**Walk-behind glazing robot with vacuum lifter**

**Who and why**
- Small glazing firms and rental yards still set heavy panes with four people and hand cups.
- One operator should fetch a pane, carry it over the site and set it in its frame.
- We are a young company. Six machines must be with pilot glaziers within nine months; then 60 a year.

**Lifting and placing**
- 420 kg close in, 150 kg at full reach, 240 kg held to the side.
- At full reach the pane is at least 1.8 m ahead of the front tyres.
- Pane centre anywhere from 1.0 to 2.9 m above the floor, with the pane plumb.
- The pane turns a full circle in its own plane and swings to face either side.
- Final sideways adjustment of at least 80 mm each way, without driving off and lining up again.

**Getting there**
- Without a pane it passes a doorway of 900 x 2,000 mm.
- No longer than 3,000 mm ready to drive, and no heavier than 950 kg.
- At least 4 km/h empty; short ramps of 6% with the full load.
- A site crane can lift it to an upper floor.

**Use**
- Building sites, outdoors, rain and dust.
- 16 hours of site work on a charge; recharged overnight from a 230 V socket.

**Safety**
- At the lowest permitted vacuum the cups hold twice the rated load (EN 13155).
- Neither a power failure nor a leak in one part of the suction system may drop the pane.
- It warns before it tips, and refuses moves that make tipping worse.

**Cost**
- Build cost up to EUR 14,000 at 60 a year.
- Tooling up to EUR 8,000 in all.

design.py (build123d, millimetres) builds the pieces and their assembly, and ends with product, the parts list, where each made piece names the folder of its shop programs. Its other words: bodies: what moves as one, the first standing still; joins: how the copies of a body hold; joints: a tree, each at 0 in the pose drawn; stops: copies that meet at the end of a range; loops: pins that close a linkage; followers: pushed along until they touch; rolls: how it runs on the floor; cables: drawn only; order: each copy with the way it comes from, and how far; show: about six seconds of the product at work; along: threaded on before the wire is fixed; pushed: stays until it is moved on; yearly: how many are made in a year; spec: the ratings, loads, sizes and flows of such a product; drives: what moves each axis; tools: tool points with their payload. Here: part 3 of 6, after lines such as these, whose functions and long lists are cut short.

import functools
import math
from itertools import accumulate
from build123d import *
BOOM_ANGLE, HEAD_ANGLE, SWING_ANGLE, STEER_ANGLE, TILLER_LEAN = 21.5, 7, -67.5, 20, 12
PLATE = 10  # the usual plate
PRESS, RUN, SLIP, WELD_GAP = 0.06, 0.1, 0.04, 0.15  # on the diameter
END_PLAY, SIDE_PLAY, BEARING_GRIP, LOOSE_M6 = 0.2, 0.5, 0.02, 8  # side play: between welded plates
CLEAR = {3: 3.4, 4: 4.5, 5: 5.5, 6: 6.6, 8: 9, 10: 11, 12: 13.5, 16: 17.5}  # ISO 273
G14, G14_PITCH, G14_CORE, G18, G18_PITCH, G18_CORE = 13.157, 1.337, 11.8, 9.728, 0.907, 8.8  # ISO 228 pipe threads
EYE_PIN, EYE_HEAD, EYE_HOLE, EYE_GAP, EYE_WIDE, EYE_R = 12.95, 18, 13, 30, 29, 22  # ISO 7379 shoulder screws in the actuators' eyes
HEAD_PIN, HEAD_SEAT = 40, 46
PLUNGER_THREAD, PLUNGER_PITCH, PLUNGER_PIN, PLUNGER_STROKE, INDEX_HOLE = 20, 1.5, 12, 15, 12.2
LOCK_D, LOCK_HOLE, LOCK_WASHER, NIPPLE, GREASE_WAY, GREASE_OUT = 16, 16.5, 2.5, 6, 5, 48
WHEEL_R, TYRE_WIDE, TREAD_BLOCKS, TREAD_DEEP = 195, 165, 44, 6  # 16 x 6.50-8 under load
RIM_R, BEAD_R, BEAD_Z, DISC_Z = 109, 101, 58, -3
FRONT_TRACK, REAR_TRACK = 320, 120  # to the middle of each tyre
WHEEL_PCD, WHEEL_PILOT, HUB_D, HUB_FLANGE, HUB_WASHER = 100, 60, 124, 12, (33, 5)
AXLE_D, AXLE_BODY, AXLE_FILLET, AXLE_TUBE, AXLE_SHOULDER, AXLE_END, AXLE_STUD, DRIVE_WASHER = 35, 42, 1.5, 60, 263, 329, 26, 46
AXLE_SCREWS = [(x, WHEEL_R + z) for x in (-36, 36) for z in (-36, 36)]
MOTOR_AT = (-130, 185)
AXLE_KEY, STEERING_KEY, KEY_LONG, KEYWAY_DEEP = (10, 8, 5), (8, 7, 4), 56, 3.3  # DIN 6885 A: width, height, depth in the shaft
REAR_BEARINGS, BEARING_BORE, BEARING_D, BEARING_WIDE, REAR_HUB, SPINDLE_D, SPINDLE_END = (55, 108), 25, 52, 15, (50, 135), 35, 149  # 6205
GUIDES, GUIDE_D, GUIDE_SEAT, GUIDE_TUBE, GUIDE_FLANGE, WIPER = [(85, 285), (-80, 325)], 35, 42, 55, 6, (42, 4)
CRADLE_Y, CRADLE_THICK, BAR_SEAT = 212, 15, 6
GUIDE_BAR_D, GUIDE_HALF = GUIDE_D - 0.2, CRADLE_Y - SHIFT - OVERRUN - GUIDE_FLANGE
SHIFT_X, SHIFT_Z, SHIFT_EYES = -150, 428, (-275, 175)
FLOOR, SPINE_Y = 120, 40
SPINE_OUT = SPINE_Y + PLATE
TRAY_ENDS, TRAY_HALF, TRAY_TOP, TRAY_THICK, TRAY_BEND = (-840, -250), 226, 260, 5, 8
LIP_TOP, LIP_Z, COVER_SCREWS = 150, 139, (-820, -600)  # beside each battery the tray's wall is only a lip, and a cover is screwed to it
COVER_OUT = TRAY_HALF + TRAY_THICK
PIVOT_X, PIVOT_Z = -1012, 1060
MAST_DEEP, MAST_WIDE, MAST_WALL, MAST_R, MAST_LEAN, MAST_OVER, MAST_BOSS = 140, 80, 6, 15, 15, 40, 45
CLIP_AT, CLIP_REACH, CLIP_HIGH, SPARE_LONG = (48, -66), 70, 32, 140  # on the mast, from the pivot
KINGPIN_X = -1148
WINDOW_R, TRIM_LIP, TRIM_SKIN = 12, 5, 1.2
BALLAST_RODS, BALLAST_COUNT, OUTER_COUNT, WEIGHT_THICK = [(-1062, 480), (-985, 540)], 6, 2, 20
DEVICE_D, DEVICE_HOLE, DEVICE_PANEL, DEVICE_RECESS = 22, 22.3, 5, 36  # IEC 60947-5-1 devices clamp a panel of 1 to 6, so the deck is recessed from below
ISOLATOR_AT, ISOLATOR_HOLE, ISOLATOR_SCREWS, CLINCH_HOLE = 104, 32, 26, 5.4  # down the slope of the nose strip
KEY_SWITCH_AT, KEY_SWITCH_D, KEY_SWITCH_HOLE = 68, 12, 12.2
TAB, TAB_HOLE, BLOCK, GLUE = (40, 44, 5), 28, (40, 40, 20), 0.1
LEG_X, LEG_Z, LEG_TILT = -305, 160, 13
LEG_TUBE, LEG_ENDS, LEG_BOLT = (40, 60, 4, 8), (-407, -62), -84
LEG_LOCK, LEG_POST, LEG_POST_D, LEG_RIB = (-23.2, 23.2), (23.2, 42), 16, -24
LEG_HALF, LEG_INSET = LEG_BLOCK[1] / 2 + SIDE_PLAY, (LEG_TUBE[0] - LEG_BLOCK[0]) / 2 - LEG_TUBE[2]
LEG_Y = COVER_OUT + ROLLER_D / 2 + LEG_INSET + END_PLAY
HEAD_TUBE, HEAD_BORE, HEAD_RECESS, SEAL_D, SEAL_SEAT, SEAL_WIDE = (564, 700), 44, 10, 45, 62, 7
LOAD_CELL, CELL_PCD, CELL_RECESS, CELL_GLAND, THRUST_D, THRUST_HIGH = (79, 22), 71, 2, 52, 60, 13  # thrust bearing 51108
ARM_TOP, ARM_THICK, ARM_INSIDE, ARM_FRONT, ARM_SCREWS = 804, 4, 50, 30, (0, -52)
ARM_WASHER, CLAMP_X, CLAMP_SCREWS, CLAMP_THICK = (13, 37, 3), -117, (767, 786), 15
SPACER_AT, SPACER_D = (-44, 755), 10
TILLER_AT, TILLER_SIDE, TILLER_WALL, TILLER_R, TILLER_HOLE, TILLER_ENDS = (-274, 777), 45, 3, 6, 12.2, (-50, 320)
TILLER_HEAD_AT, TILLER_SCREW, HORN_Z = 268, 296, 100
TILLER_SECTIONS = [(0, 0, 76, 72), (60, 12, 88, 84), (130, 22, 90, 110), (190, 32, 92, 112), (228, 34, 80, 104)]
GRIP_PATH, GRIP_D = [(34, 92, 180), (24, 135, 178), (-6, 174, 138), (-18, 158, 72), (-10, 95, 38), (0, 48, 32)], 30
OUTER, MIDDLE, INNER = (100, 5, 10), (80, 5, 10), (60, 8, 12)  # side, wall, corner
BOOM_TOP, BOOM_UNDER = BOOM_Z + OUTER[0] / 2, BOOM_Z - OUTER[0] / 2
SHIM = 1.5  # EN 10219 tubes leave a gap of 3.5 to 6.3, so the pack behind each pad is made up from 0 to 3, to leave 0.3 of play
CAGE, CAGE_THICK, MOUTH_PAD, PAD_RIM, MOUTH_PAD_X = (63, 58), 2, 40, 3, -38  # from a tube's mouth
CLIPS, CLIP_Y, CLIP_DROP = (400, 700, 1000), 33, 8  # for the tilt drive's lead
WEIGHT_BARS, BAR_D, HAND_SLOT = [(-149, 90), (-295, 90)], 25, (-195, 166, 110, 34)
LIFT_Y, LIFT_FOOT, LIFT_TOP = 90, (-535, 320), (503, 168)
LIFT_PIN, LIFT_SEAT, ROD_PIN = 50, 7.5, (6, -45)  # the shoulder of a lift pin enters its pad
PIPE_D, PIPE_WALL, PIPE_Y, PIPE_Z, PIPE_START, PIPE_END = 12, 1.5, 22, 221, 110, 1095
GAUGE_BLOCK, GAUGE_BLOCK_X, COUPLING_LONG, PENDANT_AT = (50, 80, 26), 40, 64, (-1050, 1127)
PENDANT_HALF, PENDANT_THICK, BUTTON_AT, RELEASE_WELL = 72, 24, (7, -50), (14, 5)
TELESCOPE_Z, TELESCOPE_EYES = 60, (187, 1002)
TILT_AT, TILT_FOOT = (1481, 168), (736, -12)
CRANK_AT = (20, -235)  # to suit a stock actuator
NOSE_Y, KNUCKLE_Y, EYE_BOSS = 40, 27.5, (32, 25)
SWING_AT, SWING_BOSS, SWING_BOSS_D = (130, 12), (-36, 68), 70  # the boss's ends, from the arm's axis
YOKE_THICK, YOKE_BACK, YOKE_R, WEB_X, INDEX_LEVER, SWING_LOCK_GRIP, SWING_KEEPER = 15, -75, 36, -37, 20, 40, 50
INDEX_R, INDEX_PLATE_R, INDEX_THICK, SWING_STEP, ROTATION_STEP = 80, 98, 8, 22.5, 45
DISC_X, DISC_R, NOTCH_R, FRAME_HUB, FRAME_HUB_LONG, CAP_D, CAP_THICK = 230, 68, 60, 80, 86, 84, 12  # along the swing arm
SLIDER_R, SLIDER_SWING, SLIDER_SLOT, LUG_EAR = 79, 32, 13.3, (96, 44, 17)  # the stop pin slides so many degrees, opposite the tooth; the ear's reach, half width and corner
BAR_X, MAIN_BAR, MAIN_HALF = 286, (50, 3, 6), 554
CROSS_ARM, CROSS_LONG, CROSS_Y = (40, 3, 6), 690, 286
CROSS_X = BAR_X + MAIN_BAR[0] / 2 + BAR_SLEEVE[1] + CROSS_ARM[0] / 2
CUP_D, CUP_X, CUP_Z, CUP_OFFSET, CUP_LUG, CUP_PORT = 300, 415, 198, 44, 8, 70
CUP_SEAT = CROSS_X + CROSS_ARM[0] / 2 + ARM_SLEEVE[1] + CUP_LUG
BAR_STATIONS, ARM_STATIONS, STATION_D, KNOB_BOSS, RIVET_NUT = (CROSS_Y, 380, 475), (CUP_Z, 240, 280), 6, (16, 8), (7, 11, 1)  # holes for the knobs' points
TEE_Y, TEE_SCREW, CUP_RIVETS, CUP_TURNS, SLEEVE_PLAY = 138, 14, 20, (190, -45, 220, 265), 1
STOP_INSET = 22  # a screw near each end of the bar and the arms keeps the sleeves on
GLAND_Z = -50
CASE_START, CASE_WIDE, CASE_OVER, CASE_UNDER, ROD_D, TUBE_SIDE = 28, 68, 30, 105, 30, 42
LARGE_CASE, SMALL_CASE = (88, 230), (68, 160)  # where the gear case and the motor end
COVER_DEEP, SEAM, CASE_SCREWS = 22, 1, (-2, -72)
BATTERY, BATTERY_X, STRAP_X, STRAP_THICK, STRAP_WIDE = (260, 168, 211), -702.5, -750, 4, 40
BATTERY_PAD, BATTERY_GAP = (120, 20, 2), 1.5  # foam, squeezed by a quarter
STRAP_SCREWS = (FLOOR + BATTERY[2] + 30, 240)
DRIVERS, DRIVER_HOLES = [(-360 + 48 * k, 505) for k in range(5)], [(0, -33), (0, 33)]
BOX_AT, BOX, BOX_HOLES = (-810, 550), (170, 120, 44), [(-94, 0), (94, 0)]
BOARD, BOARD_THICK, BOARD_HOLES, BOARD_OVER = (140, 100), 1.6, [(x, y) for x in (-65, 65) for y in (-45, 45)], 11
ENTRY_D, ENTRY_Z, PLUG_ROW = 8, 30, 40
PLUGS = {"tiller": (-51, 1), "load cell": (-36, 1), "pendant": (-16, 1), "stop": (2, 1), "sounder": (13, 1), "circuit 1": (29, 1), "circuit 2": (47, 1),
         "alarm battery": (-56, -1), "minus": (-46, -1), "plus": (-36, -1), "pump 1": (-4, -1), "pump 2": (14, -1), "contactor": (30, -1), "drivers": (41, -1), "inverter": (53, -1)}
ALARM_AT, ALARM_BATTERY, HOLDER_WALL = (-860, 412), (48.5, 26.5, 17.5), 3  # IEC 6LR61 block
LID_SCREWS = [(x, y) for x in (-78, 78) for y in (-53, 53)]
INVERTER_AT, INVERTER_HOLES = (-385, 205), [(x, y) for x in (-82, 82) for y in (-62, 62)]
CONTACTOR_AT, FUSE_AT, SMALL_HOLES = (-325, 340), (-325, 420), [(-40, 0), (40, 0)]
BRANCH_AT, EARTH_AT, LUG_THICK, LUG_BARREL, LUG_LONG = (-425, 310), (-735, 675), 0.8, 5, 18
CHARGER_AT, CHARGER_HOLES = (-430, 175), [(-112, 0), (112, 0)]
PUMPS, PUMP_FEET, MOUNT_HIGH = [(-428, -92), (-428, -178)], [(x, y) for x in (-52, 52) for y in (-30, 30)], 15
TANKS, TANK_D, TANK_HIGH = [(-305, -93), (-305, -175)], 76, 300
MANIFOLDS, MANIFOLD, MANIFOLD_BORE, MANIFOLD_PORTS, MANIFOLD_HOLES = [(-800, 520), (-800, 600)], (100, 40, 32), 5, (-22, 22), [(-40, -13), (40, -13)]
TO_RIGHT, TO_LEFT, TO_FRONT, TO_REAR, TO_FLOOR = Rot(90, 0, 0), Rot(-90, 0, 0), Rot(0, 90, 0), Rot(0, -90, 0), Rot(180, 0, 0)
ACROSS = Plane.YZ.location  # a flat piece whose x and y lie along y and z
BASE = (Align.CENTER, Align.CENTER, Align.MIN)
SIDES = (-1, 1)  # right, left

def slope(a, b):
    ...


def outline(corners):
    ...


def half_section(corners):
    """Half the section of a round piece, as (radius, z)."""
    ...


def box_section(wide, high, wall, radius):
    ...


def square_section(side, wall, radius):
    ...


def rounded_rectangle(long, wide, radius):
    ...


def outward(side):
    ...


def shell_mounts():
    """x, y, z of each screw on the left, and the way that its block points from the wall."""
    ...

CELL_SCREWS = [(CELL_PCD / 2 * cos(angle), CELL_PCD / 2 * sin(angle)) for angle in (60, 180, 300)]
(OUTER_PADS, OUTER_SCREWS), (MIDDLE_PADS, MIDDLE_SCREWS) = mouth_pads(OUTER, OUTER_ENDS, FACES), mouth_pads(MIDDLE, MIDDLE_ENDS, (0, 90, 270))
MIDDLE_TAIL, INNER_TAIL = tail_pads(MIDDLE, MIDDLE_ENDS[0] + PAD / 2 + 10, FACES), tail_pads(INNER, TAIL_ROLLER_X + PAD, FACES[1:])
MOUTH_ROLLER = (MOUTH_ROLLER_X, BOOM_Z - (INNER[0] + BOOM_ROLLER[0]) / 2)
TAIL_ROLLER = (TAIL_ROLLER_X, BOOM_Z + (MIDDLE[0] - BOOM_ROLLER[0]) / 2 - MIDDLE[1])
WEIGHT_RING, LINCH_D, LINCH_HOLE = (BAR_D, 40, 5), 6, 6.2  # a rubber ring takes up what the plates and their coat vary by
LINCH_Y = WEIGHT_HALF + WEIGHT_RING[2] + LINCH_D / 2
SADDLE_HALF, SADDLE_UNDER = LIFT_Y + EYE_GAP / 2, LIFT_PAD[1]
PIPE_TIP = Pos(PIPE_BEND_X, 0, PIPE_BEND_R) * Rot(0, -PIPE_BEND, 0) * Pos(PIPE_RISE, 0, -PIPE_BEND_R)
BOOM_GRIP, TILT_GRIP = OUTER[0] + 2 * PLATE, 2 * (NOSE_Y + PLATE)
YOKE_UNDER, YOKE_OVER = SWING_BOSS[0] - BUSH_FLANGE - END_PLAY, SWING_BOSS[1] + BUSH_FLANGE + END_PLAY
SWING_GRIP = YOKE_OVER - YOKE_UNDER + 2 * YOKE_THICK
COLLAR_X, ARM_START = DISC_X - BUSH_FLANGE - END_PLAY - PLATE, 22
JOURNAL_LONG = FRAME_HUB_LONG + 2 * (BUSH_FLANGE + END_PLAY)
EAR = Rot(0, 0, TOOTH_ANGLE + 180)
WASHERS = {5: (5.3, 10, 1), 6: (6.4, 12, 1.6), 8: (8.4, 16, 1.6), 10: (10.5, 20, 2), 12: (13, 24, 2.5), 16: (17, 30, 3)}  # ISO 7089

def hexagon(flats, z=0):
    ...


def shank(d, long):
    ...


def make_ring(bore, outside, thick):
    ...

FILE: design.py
def make_edge_trim(wide, high):
    """A rubber channel round a window in a spine, whose faces are z = 0 and z = PLATE."""
    with BuildPart() as trim:
        extrude(Pos(0, 0, -TRIM_SKIN) * box_section(wide + 2 * TRIM_LIP, high + 2 * TRIM_LIP, TRIM_LIP + TRIM_SKIN, WINDOW_R + TRIM_LIP), PLATE + 2 * TRIM_SKIN)
        extrude(box_section(wide + 2 * TRIM_LIP, high + 2 * TRIM_LIP, TRIM_LIP, WINDOW_R + TRIM_LIP), PLATE, mode=Mode.SUBTRACT)
    return trim.part


def make_cable_clip():
    """Sticks under z = 0, and holds a lead of 7 along x."""
    with BuildPart() as clip:
        extrude(Plane.YZ * outline([(-7, 0), (-7, -CLIP_DROP - 6, 5), (7, -CLIP_DROP - 6, 5), (7, 0)]), 12, both=True)
        with Locations(Pos(0, 0, -CLIP_DROP) * TO_FRONT):
            Hole(7 / 2)
    return clip.part


def make_shoulder_screw(long):
    with BuildPart() as screw:  # ISO 7379, 13 with M10
        revolve(half_section([(0, 9), (EYE_HEAD / 2 - 0.7, 9), (EYE_HEAD / 2, 8.3), (EYE_HEAD / 2, 0), (EYE_PIN / 2, 0), (EYE_PIN / 2, -long), (5, -long), *shank(10, long + 16)[1:]]), Axis.Z)
        extrude(hexagon(6, 9), -5, mode=Mode.SUBTRACT)
    return screw.part


BALLAST_HALF = SPINE_OUT + (BALLAST_COUNT + OUTER_COUNT) * WEIGHT_THICK


def make_ballast_rod():
    with BuildPart() as rod:
        Cylinder(16 / 2, 2 * BALLAST_HALF + 50, align=(Align.CENTER, Align.CENTER, Align.MAX))
    return rod.part


def make_key(size):
    """Lies along z, and stands out along x from the bottom of its seat."""
    with BuildPart() as key:
        with BuildSketch(Plane.YZ):
            SlotOverall(KEY_LONG, size[0], rotation=90)
        extrude(amount=size[1])
    return key.part


def make_load_cell():
    """A ring under the head tube's foot, z = 0; the thrust bearing presses on its inner rim."""
    (d, high), bore, spigot, seat = LOAD_CELL, HEAD_PIN / 2 + 0.5, (SEAL_SEAT - RUN) / 2, (THRUST_D + RUN) / 2
    with BuildPart() as cell:
        revolve(half_section([(bore, 5), (spigot - 0.5, 5), (spigot, 4.5), (spigot, 0), (d / 2, 0), (d / 2, -high), (seat, -high), (seat, CELL_RECESS - high), (bore, CELL_RECESS - high)]), Axis.Z)
        with Locations(Pos(CELL_GLAND, 0, -high / 2) * TO_REAR):
            Cylinder(6, 15, align=BASE)
        with Locations(*CELL_SCREWS):
            Hole(CLEAR[4] / 2)
    return cell.part


def make_wiper_ring():
    lip, case = GUIDE_BAR_D / 2 - 0.2, WIPER[0] / 2 + 0.05
    with BuildPart() as ring:
        revolve(half_section([(lip + 1.2, 0), (case, 0), (case, WIPER[1]), (lip, WIPER[1]), (lip, WIPER[1] - 0.6)]), Axis.Z)
    return ring.part


def make_lip_seal():
    lip, case = SEAL_D / 2 - 0.3, SEAL_SEAT / 2 + 0.1
    with BuildPart() as seal:
        revolve(half_section([(lip + 1, 0), (case, 0), (case, SEAL_WIDE), (29, SEAL_WIDE), (29, 2), (25, 2), (25, 5), (lip + 1, 5), (lip, 4), (lip, 3)]), Axis.Z)
    return seal.part


def make_linch_pin():
    """Along y, with its head against the bar."""
    with BuildPart() as pin:
        Cylinder(LINCH_D / 2, 38, rotation=(90, 0, 0))
        with Locations((0, BAR_D / 2 + 4.7, 2.5)):
            Box(10, 9, 11)
        add(make_linch_ring(), mode=Mode.SUBTRACT)
    return pin.part


def make_linch_ring():
    """Snapped down round the end of the bar."""
    with BuildPart() as ring:
        with Locations((0, 16 - 1 - BAR_D / 2, 4.2)):
            Torus(16, 1)
    return ring.part


def make_lock_pin():
    with BuildPart() as pin:  # its balls, which spring out behind the far wall, are left off
        revolve(half_section([(0, 40), (14, 40, 5), (14, 24), (9, 20), (9, 3), (12, 3), (12, 0), (LOCK_D / 2, 0), (LOCK_D / 2, -MIDDLE[0] - 10), (6, -MIDDLE[0] - 14), (0, -MIDDLE[0] - 14)]), Axis.Z)
    return pin.part


def make_ball_lock(grip):
    long = grip + 10
    with BuildPart() as pin:  # its balls, which spring out under the last plate, are left off
        revolve(half_section([(0, 12), (11, 12, 2), (11, 8), (8, 6), (8, 3), (11, 3), (11, 0), (LOCK_D / 2, 0), (LOCK_D / 2, -long), (6, -long - 4), (0, -long - 4)]), Axis.Z)
    return pin.part


def make_plunger_body():
    """z = 0 is the face that its hexagon bears on."""
    with BuildPart() as body:
        Cylinder(PLUNGER_THREAD / 2, PLATE, align=(Align.CENTER, Align.CENTER, Align.MAX))
        extrude(hexagon(22), 12)
        Hole((PLUNGER_PIN + RUN) / 2)
    return body.part


def make_plunger_pin():
    tip = -PLATE - PLUNGER_STROKE
    with BuildPart() as pin:
        revolve(half_section([(0, 36), (16, 36, 4), (16, 26), (10, 22), (10, 12), (PLUNGER_PIN / 2, 12), (PLUNGER_PIN / 2, tip + 0.6), (PLUNGER_PIN / 2 - 0.6, tip), (0, tip)]), Axis.Z)
    return pin.part


def make_star_knob(dog=True):
    """z = 0 is the end of its M8 stud, which clamps; a dog point beyond it enters a hole."""
    tip = [(0, -4), (2.25, -4), (2.75, -3.5), (2.75, 0)] if dog else [(0, 0)]
    with BuildPart() as knob:
        revolve(half_section([*tip, (4, 0), (4, 16), (8, 16), (8, 28), (0, 28)]), Axis.Z)
        with BuildSketch(Plane.XY.offset(28)):
            Circle(20)
            with PolarLocations(23, 6):
                Circle(7, mode=Mode.SUBTRACT)
        extrude(amount=12)
    return knob.part


def make_ball_knob():
    with BuildPart() as knob:
        revolve(half_section([(0, 14), (6, 14), (6, 0), *shank(8, 10)]), Axis.Z)
        with Locations((0, 0, 20)):
            Sphere(25 / 2)
    return knob.part


def make_tube_plug(side, wall, radius):
    with BuildPart() as plug:
        with BuildSketch():
            RectangleRounded(side, side, radius)
        extrude(amount=4)
        extrude(square_section(side - 2 * wall + PRESS, 2, radius - wall), -14)  # its ribs are left off
    return plug.part

# ---------------------------------------------------------------- wheels and transaxle
@functools.cache
def make_tyre():
    """About z, which points outward; block tread in five rows."""
    half, wall = TYRE_WIDE / 2, 9
    side = [(BEAD_R, BEAD_Z - 14), (BEAD_R, BEAD_Z), (RIM_R + 2, BEAD_Z), (135, half + 1, 45), (WHEEL_R - 9, half - 2, 26), (WHEEL_R, 22, 150)]
    room = [(RIM_R + 6, BEAD_Z - 14), (138, half - wall, 30), (WHEEL_R - 22, half - wall - 2, 20), (WHEEL_R - 14, 22)]
    both = lambda line: line + [(r, -z, *more) for r, z, *more in line[::-1]]
    step, ribs = 360 / TREAD_BLOCKS, (13.5, 43)
    rows = [(-ribs[0], ribs[0], WHEEL_R, 0.5), (ribs[0], ribs[1], WHEEL_R - 1, 0), (-ribs[1], -ribs[0], WHEEL_R - 1, 0), (ribs[1], half + 2, WHEEL_R - 9, 0.5), (-half - 2, -ribs[1], WHEEL_R - 9, 0.5)]
    with BuildPart() as tyre:
        revolve(half_section(both(side) + both(room)[::-1]), Axis.Z)
        for z, top in zip(ribs, (WHEEL_R - 1, WHEEL_R - 3)):
            with Locations((0, 0, z - 2.5), (0, 0, -z - 2.5)):
                add(make_ring(2 * (top - TREAD_DEEP), 2 * WHEEL_R + 10, 5), mode=Mode.SUBTRACT)
        add([Rot(0, 0, step * (k + stagger)) * Pos(top - TREAD_DEEP + 0.5, -3.5, low) * Solid.make_box(20, 7, high - low) for low, high, top, stagger in rows for k in range(TREAD_BLOCKS)], mode=Mode.SUBTRACT)
    return tyre.part


VALVE_SEAT = Rot(0, 0, -40) * Pos(93, 0, 30) * Rot(0, -43, 0)


def make_rim():
    edge = [(88, 24, 4), (BEAD_R, 36, 3), (BEAD_R, BEAD_Z), (RIM_R, BEAD_Z), (RIM_R, BEAD_Z + 7, 2), (BEAD_R - 3, BEAD_Z + 5, 4), (BEAD_R - 3, 38, 2), (85, 26, 4)]
    mirrored = [(r, -z, *more) for r, z, *more in edge]
    disc = [(85, 8, 3), (70, DISC_Z + 4, 6), (WHEEL_PILOT / 2, DISC_Z + 4), (WHEEL_PILOT / 2, DISC_Z), (85, DISC_Z)]
    with BuildPart() as rim:
        revolve(half_section(edge + disc + mirrored[::-1]), Axis.Z)
        with PolarLocations(WHEEL_PCD / 2, 4):
            Hole(CLEAR[12] / 2)
        with Locations(VALVE_SEAT):
            Hole(10 / 2, 6)
    return rim.part


def make_tyre_valve():
    with BuildPart() as valve:
        revolve(half_section([(0, 0), (5.3, 0), (5.3, 10), (4, 14), (4, 28), (5, 28), (5, 40, 2), (0, 40)]), Axis.Z)
    return valve.part


def make_grease_cap():
    with BuildPart() as cap:
        revolve(half_section([(23, -6), (BEARING_D / 2 - 0.5, -6), (BEARING_D / 2 + 0.4, -4), (BEARING_D / 2 + 0.4, 0), (28, 0), (28, 2), (24, 3), (22, 26, 8), (0, 26), (0, 24), (20, 24, 6), (22, 0)]), Axis.Z)
    return cap.part


MOTOR_TERMINALS = [Pos(MOTOR_AT[0], 166 + 10.5 * k, MOTOR_AT[1]) * Rot(0, -45, 0) * Pos(0, 0, 74) for k in range(4)]


def make_transaxle():
    """Differential, gear case, motor and brake, between two flanges that the cradle is screwed to."""
    axle, motor = Pos(0, 0, WHEEL_R) * TO_LEFT, Pos(MOTOR_AT[0], 0, MOTOR_AT[1]) * TO_LEFT
    with BuildPart() as unit:
        with Locations(axle):
            Cylinder(AXLE_TUBE / 2, 2 * AXLE_SHOULDER - 2)
        with BuildSketch(Plane.XZ.offset(20)):
            add(outline([(76, WHEEL_R - 76, 70), (76, WHEEL_R + 76, 70), (MOTOR_AT[0] - 74, MOTOR_AT[1] + 74, 66), (MOTOR_AT[0] - 74, MOTOR_AT[1] - 74, 66)]))
        extrude(amount=90)
        revolve(motor * half_section([(0, -20), (70, -20), (70, -5), (66, -5), (66, 145), (70, 145), (70, 160), (54, 160), (54, 205, 6), (0, 205)]), Axis(motor.position, (0, 1, 0)))
        with Locations(*MOTOR_TERMINALS):
            Cylinder(4.5, 24, align=(Align.CENTER, Align.CENTER, Align.MAX))
        for side in SIDES:
            flange = Pos(0, side * CRADLE_Y, WHEEL_R) * outward(side)
            with BuildSketch(Plane(flange)):
                RectangleRounded(100, 100, 12)
                with Locations(*[(x, z - WHEEL_R) for x, z in AXLE_SCREWS]):
                    Circle(10 / 2, mode=Mode.SUBTRACT)
            extrude(amount=-15)
            with Locations(flange * Pos(0, 0, -CRADLE_Y)):
                add(make_axle_shaft(RUN), mode=Mode.SUBTRACT)
    return unit.part


def make_axle_shaft(play=0):
    grown, stub = play / 2, (AXLE_D - SLIP) / 2
    body, collar = AXLE_BODY / 2 + grown, AXLE_TUBE / 2 - 4 + grown
    with BuildPart() as shaft:
        revolve(half_section([(0, 150 - grown), (body, 150 - grown), (body, 235 - grown), (collar, 235 - grown), (collar, 252 + grown), (body, 252 + grown), (body, AXLE_SHOULDER),
                              (stub, AXLE_SHOULDER, AXLE_FILLET), (stub, AXLE_END - 2), (stub - 1, AXLE_END - 1), (8, AXLE_END - 1), (8, AXLE_END + AXLE_STUD), (0, AXLE_END + AXLE_STUD)]), Axis.Z)
        with Locations((AXLE_D / 2 - AXLE_KEY[2], 0, (AXLE_SHOULDER + AXLE_END) / 2)):
            add(make_key(AXLE_KEY), mode=Mode.SUBTRACT)
    return shaft.part


# ---------------------------------------------------------------- actuators: along x from the rear eye, motor at -z
def make_actuator_case(gear_end, motor_end):
    """A seam runs round the gear case's cover and round the motor's cap."""
    gear, motor = (CASE_WIDE, CASE_OVER + CASE_UNDER), (CASE_WIDE - 3, CASE_UNDER - TUBE_SIDE / 2 - 3)
    gear_at, motor_at = Pos(0, (CASE_OVER - CASE_UNDER) / 2), Pos(0, motor[1] / 2 - CASE_UNDER + 2)
    with BuildPart() as case:
        extrude(Plane.YZ.offset(CASE_START) * gear_at * rounded_rectangle(*gear, 26), gear_end - CASE_START)
        fillet(case.faces().sort_by(Axis.X)[0].edges(), 12)
        extrude(Plane.YZ.offset(gear_end) * motor_at * rounded_rectangle(*motor, 24), motor_end - gear_end)
        fillet(case.faces().sort_by(Axis.X)[-1].edges(), 6)
        for x, place, size, r in ((CASE_START + COVER_DEEP, gear_at, gear, 26), (motor_end - COVER_DEEP / 2, motor_at, motor, 24)):
            extrude(Plane.YZ.offset(x) * place * box_section(size[0] + 2 * SEAM, size[1] + 2 * SEAM, 2 * SEAM, r + SEAM), SEAM, mode=Mode.SUBTRACT)
        with Locations(*[Pos(CASE_START + COVER_DEEP - 5, side * CASE_WIDE / 2, z) * outward(side) for side in SIDES for z in CASE_SCREWS]):
            Hole(7 / 2, 2.5)
            with Locations((0, 0, -2.5)):
                add(make_ring(2.5, 5.5, 2))  # the heads of the cover's screws
        extrude(Plane.XZ * outline([(-14, -14, 14), (CASE_START, -14), (CASE_START, 14), (-14, 14, 14)]), EYE_WIDE / 2, both=True)
        with Locations(TO_LEFT):
            Hole(EYE_HOLE / 2)
        with Locations(Pos(motor_end, 0, GLAND_Z) * TO_FRONT, Pos(CASE_START, 0, GLAND_Z) * TO_REAR):
            Cylinder(8, 10, align=BASE)  # sockets for its lead's keyed plug
    return case.part


def make_actuator_tube(unit, case=LARGE_CASE):
    with BuildPart() as tube:
        with BuildSketch(Plane.YZ.offset(case[0])):
            RectangleRounded(TUBE_SIDE, TUBE_SIDE, 7)
            Circle(ROD_D / 2 + 0.1, mode=Mode.SUBTRACT)
            with PolarLocations(TUBE_SIDE / 2, 4):
                Rectangle(2, 8, mode=Mode.SUBTRACT)
        extrude(amount=unit[1] - case[0] - 9)
    return tube.part


def make_actuator_wiper():
    with BuildPart() as wiper:
        with BuildSketch(Plane.YZ):
            RectangleRounded(TUBE_SIDE + 1, TUBE_SIDE + 1, 7)
            Circle((ROD_D + RUN) / 2, mode=Mode.SUBTRACT)
        extrude(amount=-9)
    return wiper.part


def make_actuator_rod(unit, case=LARGE_CASE):
    """Its eye is at the origin; drawn in, it ends just ahead of the gear case."""
    with BuildPart() as rod:
        with BuildSketch(Plane.YZ.offset(-30)):
            Circle(ROD_D / 2)
        extrude(amount=32 + case[0] - unit[0])
        extrude(Plane.XZ * outline([(-30, -5), (-22, -14), (14, -14, 14), (14, 14, 14), (-22, 14), (-30, 5)]), EYE_WIDE / 2, both=True)
        with Locations(TO_LEFT):
            Hole(EYE_HOLE / 2)
    return rod.part


def make_pinned_rod(unit):
    """Its maker fixes the eye with a slotted spring pin."""
    with BuildPart() as rod:
        add(make_actuator_rod(unit))
        with Locations(Pos(ROD_PIN[1], 0, 0) * TO_LEFT):
            Hole(ROD_PIN[0] / 2)
    return rod.part


# ---------------------------------------------------------------- controls
def tiller_section(z, middle, deep, wide):
    return Pos(middle, 0, z) * rounded_rectangle(deep, wide, 22)


@functools.cache
def make_tiller_head():
    """Up z from the mouth of its socket; the operator's side is -x."""
    with BuildPart() as head:
        loft([tiller_section(*row) for row in TILLER_SECTIONS])
        with BuildSketch():
            RectangleRounded(TILLER_SIDE + 0.4, TILLER_SIDE + 0.4, TILLER_R)
        extrude(amount=TILLER_ENDS[1] - TILLER_HEAD_AT, mode=Mode.SUBTRACT)
        with Locations(Pos(0, 0, TILLER_SCREW - TILLER_HEAD_AT) * TO_FRONT):
            Hole(8 / 2)
            with Locations((0, 0, 60 + TILLER_SIDE / 2 + 6)):
                Hole(18 / 2, 60)
    return head.part


@functools.cache
def make_tiller_grips():
    with BuildPart() as grips:
        for side in SIDES:
            points = [(GRIP_PATH[0][0], side * 30, GRIP_PATH[0][2])] + [(x, side * y, z) for x, y, z in GRIP_PATH] + [(GRIP_PATH[-1][0], side * 26, GRIP_PATH[-1][2])]
            path = Edge.make_spline(points)
            sweep(Face(Wire.make_circle(GRIP_D / 2, Plane(path @ 0, z_dir=path % 0))), path)
    return grips.part


def make_tiller_grip(side):
    with BuildPart() as grip:
        add(make_tiller_grips().solids().sort_by(Axis.Y)[(side + 1) // 2])
        add(make_tiller_head(), mode=Mode.SUBTRACT)
    return grip.part


def make_thumb_wing(side):
    """Turns round the upper end of a grip, and sets the speed."""
    x, _, z = GRIP_PATH[0]
    with BuildPart() as wing:
        extrude(Pos(x, side * 56.5, z) * Plane.XZ.location * outline([(-44, 4, 10), (-6, -42, 16), (30, -30, 20), (32, 34, 22), (-34, 34, 10)]), -side * 22)
        add([make_tiller_grips(), make_tiller_head()], mode=Mode.SUBTRACT)
    return wing.part


def make_horn_button():
    with BuildPart() as button:
        extrude(Pos(-2, 0, HORN_Z) * Plane.XZ.location * Rot(0, 0, -55) * rounded_rectangle(34, 14, 5), 52, both=True)
        split(bisect_by=Plane.XZ)
        add(make_tiller_head(), mode=Mode.SUBTRACT)
    return button.part


def make_creep_button():
    z, middle, deep, _ = TILLER_SECTIONS[-2]
    with BuildPart() as button:
        with Locations(Pos(middle + deep / 2 + 9, 0, z) * TO_REAR):
            Cylinder(7, 16, align=BASE)
        add(make_tiller_head(), mode=Mode.SUBTRACT)
    return button.part


def make_belly_pad():
    z, middle, deep, wide = TILLER_SECTIONS[-1]
    with BuildPart() as pad:
        extrude(tiller_section(0, middle, deep - 2, wide - 2), 22)
        fillet(pad.faces().sort_by(Axis.Z)[-1].edges(), 17)
    return pad.part


# One release button lies in the pendant's top end and one low in its face, 120 apart. Each is sunk 3 in a well, and the flanks, which a hand grips, have none.
RELEASE_WELLS = [Pos(0, PENDANT_HALF, PENDANT_THICK / 2 - 1) * TO_LEFT, Pos(*BUTTON_AT, PENDANT_THICK)]


def make_pendant():
    """Hangs by the magnet in its back, which lies on z = 0; y is up."""
    with BuildPart() as pendant:
        extrude(outline([(-23, PENDANT_HALF, 10), (-23, -30, 30), (-15, -PENDANT_HALF, 8), (15, -PENDANT_HALF, 8), (23, -30, 30), (23, PENDANT_HALF, 10)]), PENDANT_THICK)
        fillet(pendant.faces().sort_by(Axis.Z)[-1].edges(), 4)
        with Locations(Pos(0, -PENDANT_HALF, PENDANT_THICK / 2) * TO_RIGHT):
            Cone(7, 5, 18, align=BASE)
        with Locations(*RELEASE_WELLS):
            Hole(RELEASE_WELL[0] / 2, RELEASE_WELL[1])
    return pendant.part


def make_pendant_rocker():
    with BuildPart() as rocker:
        with BuildSketch():
            RectangleRounded(32, 14, 4)
        extrude(amount=2.5)
    return rocker.part


def make_button(d):
    with BuildPart() as button:
        Cylinder(d / 2, 2, align=BASE)
    return button.part


STOP_NECK, CONTACT_BLOCK, DEVICE_LONG = (16, 22), (30, 40), 50


def make_device(long, *head):
    """A panel device of 22; z = 0 is the face of the panel."""
    with BuildPart() as device:
        revolve(half_section([(0, -long), (DEVICE_D / 2, -long), (DEVICE_D / 2, 0), (15, 0), *head]), Axis.Z)
    return device.part


def make_contact_block():
    """Clips onto the stop button's neck, behind its nut."""
    with BuildPart() as block:
        with Locations((0, 0, -DEVICE_LONG)):
            Box(*CONTACT_BLOCK, DEVICE_LONG - STOP_NECK[0], align=BASE)
        Hole(DEVICE_D / 2, STOP_NECK[1])
    return block.part


def make_key_switch():
    with BuildPart() as switch:
        revolve(half_section([(0, -30), (KEY_SWITCH_D / 2, -30), (KEY_SWITCH_D / 2, 0), (8, 0), (8, 12, 2), (0, 12)]), Axis.Z)
    return switch.part


def make_switch_key():
    with BuildPart() as key:
        extrude(Plane.XZ * outline([(-4, 0), (4, 0), (4, 6), (12, 9, 3), (12, 20, 4), (-12, 20, 4), (-12, 9, 3), (-4, 6)]), 2.5, both=True)
    return key.part


def make_isolator():
    with BuildPart() as isolator:
        with BuildSketch():
            SlotOverall(2 * ISOLATOR_SCREWS + 14, 36, rotation=90)
            with Locations((0, -ISOLATOR_SCREWS), (0, ISOLATOR_SCREWS)):
                Circle(CLEAR[4] / 2, mode=Mode.SUBTRACT)
        extrude(amount=3)
        revolve(half_section([(0, -45), (15.5, -45), (15.5, 3), (10, 3), (10, 22), (0, 22)]), Axis.Z)
        with Locations((0, -8, -63), (0, 8, -63)):
            Cylinder(4, 18, align=BASE)
    return isolator.part


def make_isolator_key():
    with BuildPart() as key:
        Cylinder(7, 10, align=BASE)
        extrude(Plane.XZ * outline([(-20, 9, 4), (22, 9, 4), (22, 27, 6), (-20, 30, 6)]), 5, both=True)
    return key.part


def make_cable_gland(high):
    """M20 x 1.5; with a taller cap it is the pendant's plug in its socket."""
    with BuildPart() as gland:
        revolve(half_section([(0, -12), (10, -12), (10, 0), (11, 0), (11, high, 4), (0, high)]), Axis.Z)
        extrude(hexagon(24), 5)
        Hole(11 / 2)
    return gland.part


# ---------------------------------------------------------------- electrics: each lies on z = 0
def make_unit(size, foot, holes, screw, studs=(), plugs=()):
    """A case on a foot plate with screw holes; terminal studs and keyed plugs stand on top."""
    with BuildPart() as unit:
        with BuildSketch():
            RectangleRounded(*foot[:2], 4)
            with Locations(*holes):
                Circle(CLEAR[screw] / 2, mode=Mode.SUBTRACT)
        extrude(amount=foot[2])
        with BuildSketch():
            RectangleRounded(*size[:2], 5)
        extrude(amount=size[2])
        for x, y in studs:
            with Locations((x, y, size[2])):
                Cylinder(5, 10, align=BASE)
        for x, y in plugs:
            with Locations((x, y, size[2])):
                Box(15, 10, 10, align=BASE)
                Box(4, 13, 6, align=BASE)  # latch
    return unit.part


INVERTER_STUDS, INVERTER_PLUGS = [(x, -40) for x in (-56, -28, 0, 28, 56)], [(53.5, 10), (53.5, 35)]
DRIVER_TERMINALS = {"plus": (-11, 19), "minus": (11, 7), "bus": (-11, -7), "actuator": (11, -19)}  # two studs and two plugs
CONTACTOR_STUDS = [(-16, 8), (16, 8), (0, -12)]
BRANCH_STUDS = [((x, 12), (x, -12)) for x in (-22, 0, 22)]  # control, charger, drivers: from the battery, and onward
FUSE_STUDS, CHARGER_STUDS = [(-22, 0), (22, 0)], [(-80, 0), (-55, 0), (70, 0)]


def make_inverter():
    return make_unit((148, 138, 58), (180, 140, 8), INVERTER_HOLES, 6, INVERTER_STUDS, INVERTER_PLUGS)


def make_driver():
    terminals = list(DRIVER_TERMINALS.values())
    return make_unit((42, 54, 24), (44, 76, 3), DRIVER_HOLES, 4, terminals[:2], terminals[2:])


def make_contactor():
    return make_unit((62, 48, 62), (94, 48, 3), SMALL_HOLES, 5, CONTACTOR_STUDS)


def make_fuse_holder():
    return make_unit((66, 28, 26), (94, 30, 3), SMALL_HOLES, 5, FUSE_STUDS)


def make_branch_fuses():
    return make_unit((66, 44, 26), (94, 44, 3), SMALL_HOLES, 5, [stud for pair in BRANCH_STUDS for stud in pair])


def make_charger():
    return make_unit((204, 70, 120), (238, 70, 3), CHARGER_HOLES, 5, CHARGER_STUDS)


HOLDER = [size + 2 * HOLDER_WALL for size in ALARM_BATTERY]


def make_alarm_holder():
    """A lip on each long wall snaps over the battery; its lead leaves at -x."""
    long, wide, high = ALARM_BATTERY
    with BuildPart() as holder:
        add(make_unit(HOLDER, (94, HOLDER[1], HOLDER_WALL), SMALL_HOLES, 5))
        with Locations((0, 0, HOLDER_WALL)):
            Box(long, wide, high, align=BASE, mode=Mode.SUBTRACT)
            Box(long, wide - 1, HOLDER[2], align=BASE, mode=Mode.SUBTRACT)
    return holder.part


def make_alarm_battery():
    with BuildPart() as battery:
        Box(*ALARM_BATTERY, align=BASE)
    return battery.part


BATTERY_POSTS = [(-105, -50), (-105, 50)]


def make_battery():
    with BuildPart() as battery:
        Box(*BATTERY, align=BASE)
        fillet(battery.edges().filter_by(Axis.X), TRAY_BEND)
        with Locations(*[(x, y, BATTERY[2]) for x, y in BATTERY_POSTS]):
            Cylinder(9, 14, align=BASE)
    return battery.part


def make_battery_pad():
    with BuildPart() as pad:
        Box(*BATTERY_PAD, align=BASE)
    return pad.part


def make_control_box():
    wall = 3
    with BuildPart() as box:
        with BuildSketch():
            RectangleRounded(*BOX[:2], 6)
        extrude(amount=BOX[2])
        with BuildSketch():
            RectangleRounded(BOX[0] + 36, 30, 6)
            with Locations(*BOX_HOLES):
                Circle(CLEAR[5] / 2, mode=Mode.SUBTRACT)
        extrude(amount=wall)
        with BuildSketch(Plane.XY.offset(wall)):
            RectangleRounded(BOX[0] - 2 * wall, BOX[1] - 2 * wall, 3)
            with Locations(*LID_SCREWS):
                Rectangle(10, 10, mode=Mode.SUBTRACT)
        extrude(amount=BOX[2], mode=Mode.SUBTRACT)
        with Locations(*BOARD_HOLES):
            Cylinder(3.5, BOARD_OVER, align=BASE)
        for places, z, thread, deep in ((BOARD_HOLES, BOARD_OVER, 3, 8), (LID_SCREWS, BOX[2], 4, 12)):
            with Locations(*[(x, y, z) for x, y in places]):
                Hole(thread / 2, deep)
        with Locations(*[Pos(x, -edge * BOX[1] / 2, ENTRY_Z) * TO_LEFT for x, edge in PLUGS.values()]):
            Hole(ENTRY_D / 2, wall)  # membrane grommets
    return box.part


def make_box_lid():
    with BuildPart() as lid:
        with BuildSketch():
            RectangleRounded(*BOX[:2], 6)
            with Locations(*LID_SCREWS):
                Circle(CLEAR[4] / 2, mode=Mode.SUBTRACT)
        extrude(amount=3)
    return lid.part


# ---------------------------------------------------------------- vacuum
def make_vacuum_pump():
    with BuildPart() as pump:
        with BuildSketch():
            RectangleRounded(120, 76, 6)
            with Locations(*PUMP_FEET):
                Circle(CLEAR[4] / 2, mode=Mode.SUBTRACT)
        extrude(amount=3)
        with Locations((18, 0, 3)):
            Box(52, 46, 62, align=BASE)  # crank case
        with Locations(Pos(-8, 0, 30) * TO_REAR):
            Cylinder(23, 58, align=BASE)  # motor
        with BuildSketch(Plane.XY.offset(65)):
            with Locations((18, 0)):
                RectangleRounded(56, 56, 14)  # diaphragm head
        extrude(amount=22)
        with Locations((4, 0, 87), (32, 0, 87)):
            Cylinder(6, 14, align=BASE)
    return pump.part


def make_pump_mount():
    with BuildPart() as mount:
        revolve(half_section([(0, -6), (2, -6), (2, 0), (7.5, 0), (7.5, MOUNT_HIGH), (2, MOUNT_HIGH), (2, MOUNT_HIGH - 6), (0, MOUNT_HIGH - 6)]), Axis.Z)
    return mount.part


def make_vacuum_tank():
    r = TANK_D / 2
    with BuildPart() as tank:
        revolve(half_section([(0, -16), (4, -16), (4, 0), (r, 0, 16), (r, TANK_HIGH, 24), (7, TANK_HIGH), (7, TANK_HIGH + 18), (4, TANK_HIGH + 18), (4, TANK_HIGH - 2), (r - 2, TANK_HIGH - 2, 22), (r - 2, 3, 14), (0, 3)]), Axis.Z)
    return tank.part


def make_fitting(thread, flats, body, long, socket=0):
    """Screws into a port whose face is z = 0; socket is the size of a pipe or thread that its far end takes."""
    with BuildPart() as fitting:
        Cylinder(thread / 2, 8, align=(Align.CENTER, Align.CENTER, Align.MAX))
        extrude(hexagon(flats), 8)
        Cylinder(body / 2, long, align=BASE)
        Hole(5 / 2)
        if socket:
            with Locations((0, 0, long)):
                Hole(socket / 2, 12)
    return fitting.part


def make_release_valve():
    """It stays as it was last set: the cups joined to the tank, or the tank shut and the cups open to the air."""
    with BuildPart() as valve:
        add(make_fitting(G14, 19, 22, 50, G14))
        with Locations(Pos(0, 8, 28) * TO_LEFT):
            Cylinder(7, 46, align=BASE)  # core
        with Locations((0, 8, 28), (0, 32, 28)):
            Box(28, 22, 30, align=(Align.CENTER, Align.MIN, Align.CENTER))  # the coils that set it to hold and to release
    return valve.part


FILTER_PORT = Pos(0, 0, 26) * TO_REAR * Pos(0, 0, 16)


def make_line_filter():
    """Its gauge port takes the alarm switch, which so reads the cups' side of the release valve."""
    with BuildPart() as line_filter:
        add(make_fitting(G14, 19, 20, 46))
        with Locations(Pos(0, -6, 26) * TO_RIGHT):
            Cylinder(14, 42, align=BASE)  # bowl
        with Locations(FILTER_PORT):
            Cylinder(8, 12, align=(Align.CENTER, Align.CENTER, Align.MAX))
            Hole(G18 / 2, 10)
            Hole(4 / 2, 16)
    return line_filter.part


def make_vacuum_switch():
    with BuildPart() as switch:
        add(make_fitting(G18, 14, 14, 12))
        with Locations((0, 0, 10)):
            Cylinder(13, 32, align=BASE)
        with Locations((0, 0, 42)):
            Box(18, 48, 22, align=BASE)  # microswitch
    return switch.part


def make_gauge():
    with BuildPart() as gauge:
        add(make_fitting(G18, 14, 12, 40))
        with Locations(Pos(0, 0, 54) * TO_FRONT):
            Cylinder(20, 26)
    return gauge.part


def make_pipe_union():
    return make_fitting(G14, 19, 19, PIPE_START + 12 - GAUGE_BLOCK_X - GAUGE_BLOCK[0], PIPE_D)


def make_coupling(long):
    """A quick coupling along z; a pipe or hose ends 12 deep in it."""
    with BuildPart() as coupling:
        revolve(half_section([(PIPE_D / 2, 0), (8, 0), (8, long * 0.35), (10, long * 0.35), (10, long * 0.75), (7, long * 0.75), (6, long), (4, long), (4, 12), (PIPE_D / 2, 12)]), Axis.Z)
    return coupling.part


def make_hose_clip():
    """Screwed down at the origin; it grips a coupling that lies along x."""
    with BuildPart() as clip:
        extrude(outline([(-10, -9, 8), (CLIP_REACH + 7, -9), (CLIP_REACH + 7, 9), (-10, 9, 8)]), 3)
        extrude(Plane.YZ.offset(CLIP_REACH) * outline([(-14, 0), (14, 0), (14, CLIP_HIGH + 14, 13), (-14, CLIP_HIGH + 14, 13)]), 7, both=True)
        Hole(CLEAR[6] / 2)
        with Locations(Pos(0, 0, CLIP_HIGH) * TO_FRONT):
            Hole(20 / 2)
    return clip.part


def make_tee():
    """Lies on z = 0, with its coupling hanging along -y."""
    with BuildPart() as tee:
        with Locations((0, 0, 8)):
            Cylinder(7, 44, rotation=(0, 90, 0))
        revolve(Pos(0, 0, 8) * TO_RIGHT * half_section([(0, 0), (6, 0), (6, 24), (8, 24), (8, 56), (5, 58), (5, 70), (0, 70)]), Axis((0, 0, 8), (0, 1, 0)))
        with Locations((0, 10, 0)):
            Box(16, 22, 3, align=BASE)
        with Locations((0, TEE_SCREW, 0)):
            Hole(CLEAR[5] / 2)
    return tee.part


@functools.cache
def make_cup():
    """z = 0 is the pane; ring grooves and six channels lead the air to the port."""
    r, face = CUP_D / 2, -8
    rings = [corner for k in range(10) for corner in ((31 + 9 * k, face), (33 + 9 * k, face - 1.2), (35 + 9 * k, face))]
    with BuildPart() as cup:
        revolve(half_section([(8, face), *rings, (r - 24, face), (r - 22, face + 2), (r - 1, 0), (r, -3), (r - 14, -17, 20), (104, -26), (100, -26), (100, -20), (8, -20)]), Axis.Z)
        with BuildSketch(Plane.XY.offset(face - 2.2)):
            with PolarLocations(72, 6):
                SlotOverall(96, 5)
        extrude(amount=4, mode=Mode.SUBTRACT)
        with Locations((CUP_PORT, 0)):
            Hole(9 / 2)
        with PolarLocations(CUP_RIVETS, 6):
            Hole(4 / 2)
    return cup.part


def make_cup_plate():
    seat = CUP_SEAT - CUP_X
    with BuildPart() as plate:
        revolve(half_section([(0, -7), (8, -7), (8, -20), (100, -20), (100, -26), (34, -29), (20, -32), (20, seat), (6, seat), (6, seat - 25), (0, seat - 25)]), Axis.Z)
        with Locations(Plane.XY.offset(-20)):
            with PolarLocations(CUP_RIVETS, 6):
                Cylinder(2, 12.5, align=BASE)
            with Locations((CUP_PORT, 0)):
                Cylinder(4.5, 11.5, align=BASE)
                Cylinder(8, 24, align=(Align.CENTER, Align.CENTER, Align.MAX))  # hose elbow
        with Locations(Pos(CUP_PORT + 16, 0, -36) * TO_FRONT):
            Cylinder(5, 16, align=(Align.CENTER, Align.CENTER, Align.MAX))
            Hole(4 / 2, 17)
        with Locations((CUP_PORT, 0, -20)):
            Hole(5 / 2, 18)
    return plate.part


# ---------------------------------------------------------------- where the links stand
PIVOT = Pos(PIVOT_X, 0, PIVOT_Z)
MAST, BOOM = PIVOT * Rot(0, -MAST_LEAN, 0), PIVOT * Rot(0, -BOOM_ANGLE, 0)
HEAD = BOOM * Pos(TILT_AT[0], 0, TILT_AT[1]) * Rot(0, BOOM_ANGLE - HEAD_ANGLE, 0)
SWING = HEAD * Pos(SWING_AT[0], 0, SWING_AT[1]) * Rot(0, 0, SWING_ANGLE)
STEER = Pos(KINGPIN_X, 0, 0) * Rot(0, 0, STEER_ANGLE)
TILLER = STEER * Pos(TILLER_AT[0], 0, TILLER_AT[1]) * Rot(0, -TILLER_LEAN, 0)
TILLER_HEAD = TILLER * Pos(0, 0, TILLER_HEAD_AT)
DRIVE_WHEELS = [Pos(0, side * FRONT_TRACK, WHEEL_R) * outward(side) for side in SIDES]
REAR_WHEELS = [STEER * Pos(0, side * REAR_TRACK, WHEEL_R) * outward(side) for side in SIDES]
WHEELS = DRIVE_WHEELS + REAR_WHEELS
LEGS = [Pos(LEG_X, side * LEG_Y, LEG_Z) * Rot(-side * LEG_TILT, 0, 0) for side in SIDES]
LEG_BEAMS = [leg * Rot(90 - 90 * side, 0, 0) for side, leg in zip(SIDES, LEGS)]
ROLLERS = [beam * Pos(LEG_ENDS[0], -LEG_INSET, 0) * TO_REAR for beam in LEG_BEAMS]
NUT_SEATS = [AXLE_END - FRONT_TRACK] * 2 + [REAR_BEARINGS[1] + BEARING_WIDE - REAR_TRACK] * 2
HEAD_FOOT, HEAD_TOP = Pos(KINGPIN_X, 0, HEAD_TUBE[0]), Pos(KINGPIN_X, 0, HEAD_TUBE[1])
HEAD_BUSHES = [SWING * Pos(0, 0, SWING_BOSS[0]) * TO_FLOOR, SWING * Pos(0, 0, SWING_BOSS[1]), SWING * Pos(DISC_X, 0, 0) * TO_REAR, SWING * Pos(DISC_X + FRAME_HUB_LONG, 0, 0) * TO_FRONT,
               HEAD_FOOT * Pos(0, 0, HEAD_RECESS) * TO_FLOOR, HEAD_TOP * Pos(0, 0, -HEAD_RECESS)]
YOKE = HEAD * Pos(SWING_AT[0], 0, SWING_AT[1])
SWING_PIN = YOKE * Pos(0, 0, YOKE_OVER + YOKE_THICK)


def at(place, *point):
    """A point of a link, in the product's frame."""
    return list((place * Pos(*point or (0, 0, 0))).position)


def way(place, *direction):
    return list(Vector(at(place, *direction or (0, 0, 1))) - place.position)


def side_view(point, y=0):
    return Pos(point[0], y, point[1])


def side_plate(side, inner, thick=PLATE):
    """A flat piece drawn in side view, with its inner face so far from the middle."""
    return Pos(0, side * inner + thick * (side > 0), 0) * TO_RIGHT


def facing_out(place, distance):
    return [place * Pos(0, side * distance, 0) * outward(side) for side in SIDES]


def holes(places, points, z):
    return [place * Pos(x, y, z) for place in places for x, y in points]


def actuator(foot, eye):
    """Where the case and the rod stand, between two pins that lie along y."""
    turn = Rot(0, -slope((foot.position.X, foot.position.Z), (eye.position.X, eye.position.Z)), 0)
    return Pos(foot.position) * turn, Pos(eye.position) * turn


LIFTS = [actuator(side_view(LIFT_FOOT, side * LIFT_Y), BOOM * side_view(LIFT_TOP, side * LIFT_Y)) for side in SIDES]
TELESCOPE_DRIVE = actuator(*[BOOM * Pos(x, 0, TELESCOPE_Z) for x in TELESCOPE_EYES])
TILT_DRIVE = actuator(BOOM * side_view(TILT_FOOT), HEAD * side_view(CRANK_AT))
SHIFT_DRIVE = (Plane((SHIFT_X, SHIFT_EYES[0], SHIFT_Z), x_dir=(0, 1, 0), z_dir=(-1, 0, 0)).location, Pos(SHIFT_X, SHIFT_EYES[1], SHIFT_Z) * Rot(0, 0, 90))
CLEVIS = EYE_GAP / 2 + PLATE
TILT_PINS = [(TILT_DRIVE[0], NOSE_Y + PLATE), (TILT_DRIVE[1], NOSE_Y)]
MAIN_PINS = [(BOOM, BOOM_GRIP / 2), (HEAD, TILT_GRIP / 2)]
KEEPERS = [place * Pos(0, half, 0) * TO_LEFT for place, half in MAIN_PINS] + [SWING_PIN * Pos(0, 0, -SWING_GRIP) * TO_FLOOR]
PIN_FLAG = BOOM * side_view(TILT_AT, -TILT_GRIP / 2) * TO_RIGHT
BOOM_ROLLERS = [BOOM * side_view(point) for point in (MOUTH_ROLLER, TAIL_ROLLER)]
CLEVISES = [*SHIFT_DRIVE, *TELESCOPE_DRIVE, BOOM_ROLLERS[0]]
LIFT_PINS = [place for eye in (side_view(LIFT_FOOT), BOOM * side_view(LIFT_TOP)) for place in facing_out(eye, SADDLE_HALF + PLATE)]
SHELL_SCREWS = [Pos(x, side * y, z) * Rot(0, 0, side * turn) for side in SIDES for x, y, z, turn in shell_mounts()]
SHELL_TABS = [Pos(x, side * y, z - TAB[2]) * Rot(0, 0, 90 - 90 * side) for side in SIDES for x, y, z, _ in shell_mounts()]
MOUTH_PADS, TAIL_PADS = [BOOM * pad for pad in OUTER_PADS + MIDDLE_PADS], [BOOM * pad for pad in MIDDLE_TAIL + INNER_TAIL]

PAD_SCREWS = [BOOM * place * Pos(0, 0, -SHIM - CAGE_THICK) for place in OUTER_SCREWS + MIDDLE_SCREWS]
LINCHES = [place for point in WEIGHT_BARS for place in facing_out(BOOM * side_view(point), LINCH_Y)]
GAUGES = BOOM * Pos(GAUGE_BLOCK_X, 0, BOOM_TOP)
SPARE_PORT = GAUGES * Pos(GAUGE_BLOCK[0] / 2, -GAUGE_BLOCK[1] / 2, PIPE_Z - BOOM_TOP) * TO_RIGHT
PIPES = [BOOM * Pos(0, side * PIPE_Y, PIPE_Z) for side in SIDES]
COUPLINGS = [PIPES[0] * PIPE_TIP * Pos(-12, 0, 0) * TO_FRONT, PIPES[1] * Pos(PIPE_END - 12, 0, 0) * TO_FRONT]
PENDANT = Pos(PENDANT_AT[0], -OUTER[0] / 2 - PLATE, PENDANT_AT[1]) * TO_RIGHT
CLIP = MAST * side_view(CLIP_AT, -MAST_WIDE / 2) * Rot(0, MAST_LEAN, 0) * TO_RIGHT
SPARE_COUPLING = CLIP * Pos(CLIP_REACH - 0.45 * SPARE_LONG, 0, CLIP_HIGH) * TO_FRONT
LEG_LOCKS = [leg * Pos(LEG_LOCK[0], side * LEG_LOCK[1], LEG_HALF + PLATE) for side, leg in zip(SIDES, LEGS)]
LEG_BOLTS = [beam * Pos(LEG_BOLT, LEG_TUBE[0] / 2 - LEG_INSET, 0) * TO_LEFT for beam in LEG_BEAMS]
SWING_LOCK, PLUNGER_AT = SWING * Pos(INDEX_R, 0, YOKE_OVER + YOKE_THICK), SWING * Pos(COLLAR_X, 0, NOTCH_R) * TO_REAR
SLIDER_AT = SWING * Pos(COLLAR_X + PLATE + SIDE_PLAY, 0, 0) * ACROSS * EAR * Rot(0, 0, SLIDER_SWING / 2) * Pos(SLIDER_R, 0, 0)  # it lies in the slot's lower end
CAP_X = COLLAR_X + PLATE + JOURNAL_LONG
CORNERS = [(side, level) for level in (1, -1) for side in SIDES]
CUPS = [SWING * Pos(CUP_X, side * (CROSS_Y + CUP_OFFSET), level * CUP_Z) * ACROSS * Rot(0, 0, turn) for (side, level), turn in zip(CORNERS, CUP_TURNS)]
CUP_NUTS = [cup * Pos(0, 0, CUP_SEAT - CUP_LUG - CUP_X) * TO_FLOOR for cup in CUPS]
TEES = [SWING * Pos(BAR_X + MAIN_BAR[0] / 2 + RIVET_NUT[2], side * TEE_Y, -TEE_SCREW) * ACROSS for side in SIDES]
KNOBS = [SWING * Pos(BAR_X - MAIN_BAR[0] / 2, side * CROSS_Y, 0) * TO_REAR for side in SIDES] + [SWING * Pos(CROSS_X - CROSS_ARM[0] / 2, side * CROSS_Y, level * CUP_Z) * TO_REAR for side, level in CORNERS]
END_STOPS = [SWING * Pos(BAR_X + MAIN_BAR[0] / 2, side * (MAIN_HALF - STOP_INSET), 0) * TO_FRONT for side in SIDES] + [
    SWING * Pos(CROSS_X + CROSS_ARM[0] / 2, side * CROSS_Y, level * (CROSS_LONG / 2 - STOP_INSET)) * TO_FRONT for side, level in CORNERS]
WHEEL_BOLTS = [wheel * Rot(0, 0, 90 * k) * Pos(WHEEL_PCD / 2, 0, DISC_Z + 4) for wheel in WHEELS for k in range(4)]
CLAMP_SEATS = [place for z in CLAMP_SCREWS for place in facing_out(STEER * Pos(CLAMP_X, 0, z), ARM_INSIDE / 2 + ARM_THICK)]
SPACER_SEATS = facing_out(STEER * side_view(SPACER_AT), ARM_INSIDE / 2 + ARM_THICK)
GUIDE_MOUTHS = [place for guide in GUIDES for place in facing_out(side_view(guide), GUIDE_HALF)]
BATTERIES = [Pos(BATTERY_X, side * (SPINE_OUT + TRAY_HALF - TRAY_THICK) / 2, FLOOR) for side in SIDES]
BATTERY_PADS = [place * Rot(0, 0, 90 * k) * Pos(0, BATTERY[1 - k % 2] / 2 + BATTERY_GAP, LIP_Z - FLOOR) * TO_RIGHT for place in BATTERIES for k in range(4)]  # left, rear, right, front
STRAP_HOLES = [place for y, z in zip((SPINE_OUT, COVER_OUT), STRAP_SCREWS) for place in facing_out(Pos(STRAP_X, 0, z), y + STRAP_THICK)]
COVER_HOLES = [place for x in COVER_SCREWS for place in facing_out(Pos(x, 0, LIP_Z), COVER_OUT)]


def on_spine(side, point):
    return side_view(point, side * SPINE_OUT) * outward(side)


DRIVER_PLACES, MANIFOLD_PLACES = [on_spine(1, point) for point in DRIVERS], [on_spine(-1, point) for point in MANIFOLDS]
CONTROL_BOX, INVERTER, CONTACTOR, FUSE = on_spine(1, BOX_AT), on_spine(1, INVERTER_AT), on_spine(1, CONTACTOR_AT), on_spine(1, FUSE_AT)
BRANCH, EARTH, ALARM = on_spine(1, BRANCH_AT), on_spine(1, EARTH_AT), on_spine(1, ALARM_AT)
EARTH_LUG = EARTH * Pos(0, 0, WASHERS[5][2])
CHARGER, PUMP_PLACES = Pos(*CHARGER_AT, FLOOR), [Pos(x, y, FLOOR + MOUNT_HIGH) for x, y in PUMPS]
UNIT_SCREWS = holes([CONTROL_BOX], BOX_HOLES, 3) + holes([CONTACTOR, FUSE, BRANCH, ALARM], SMALL_HOLES, 3) + holes([CHARGER], CHARGER_HOLES, 3)
PUMP_PORTS, CUP_PORTS = ([place * Pos(end * MANIFOLD[0] / 2, MANIFOLD_BORE, MANIFOLD[2] / 2) * Rot(0, 90 * end, 0) for place in MANIFOLD_PLACES] for end in (-1, 1))
SWITCH_PORTS, TANK_PORTS = (holes(MANIFOLD_PLACES, [(x, MANIFOLD_BORE)], MANIFOLD[2]) for x in MANIFOLD_PORTS)
FILTERS = [place * Pos(0, 0, 50) for place in CUP_PORTS]
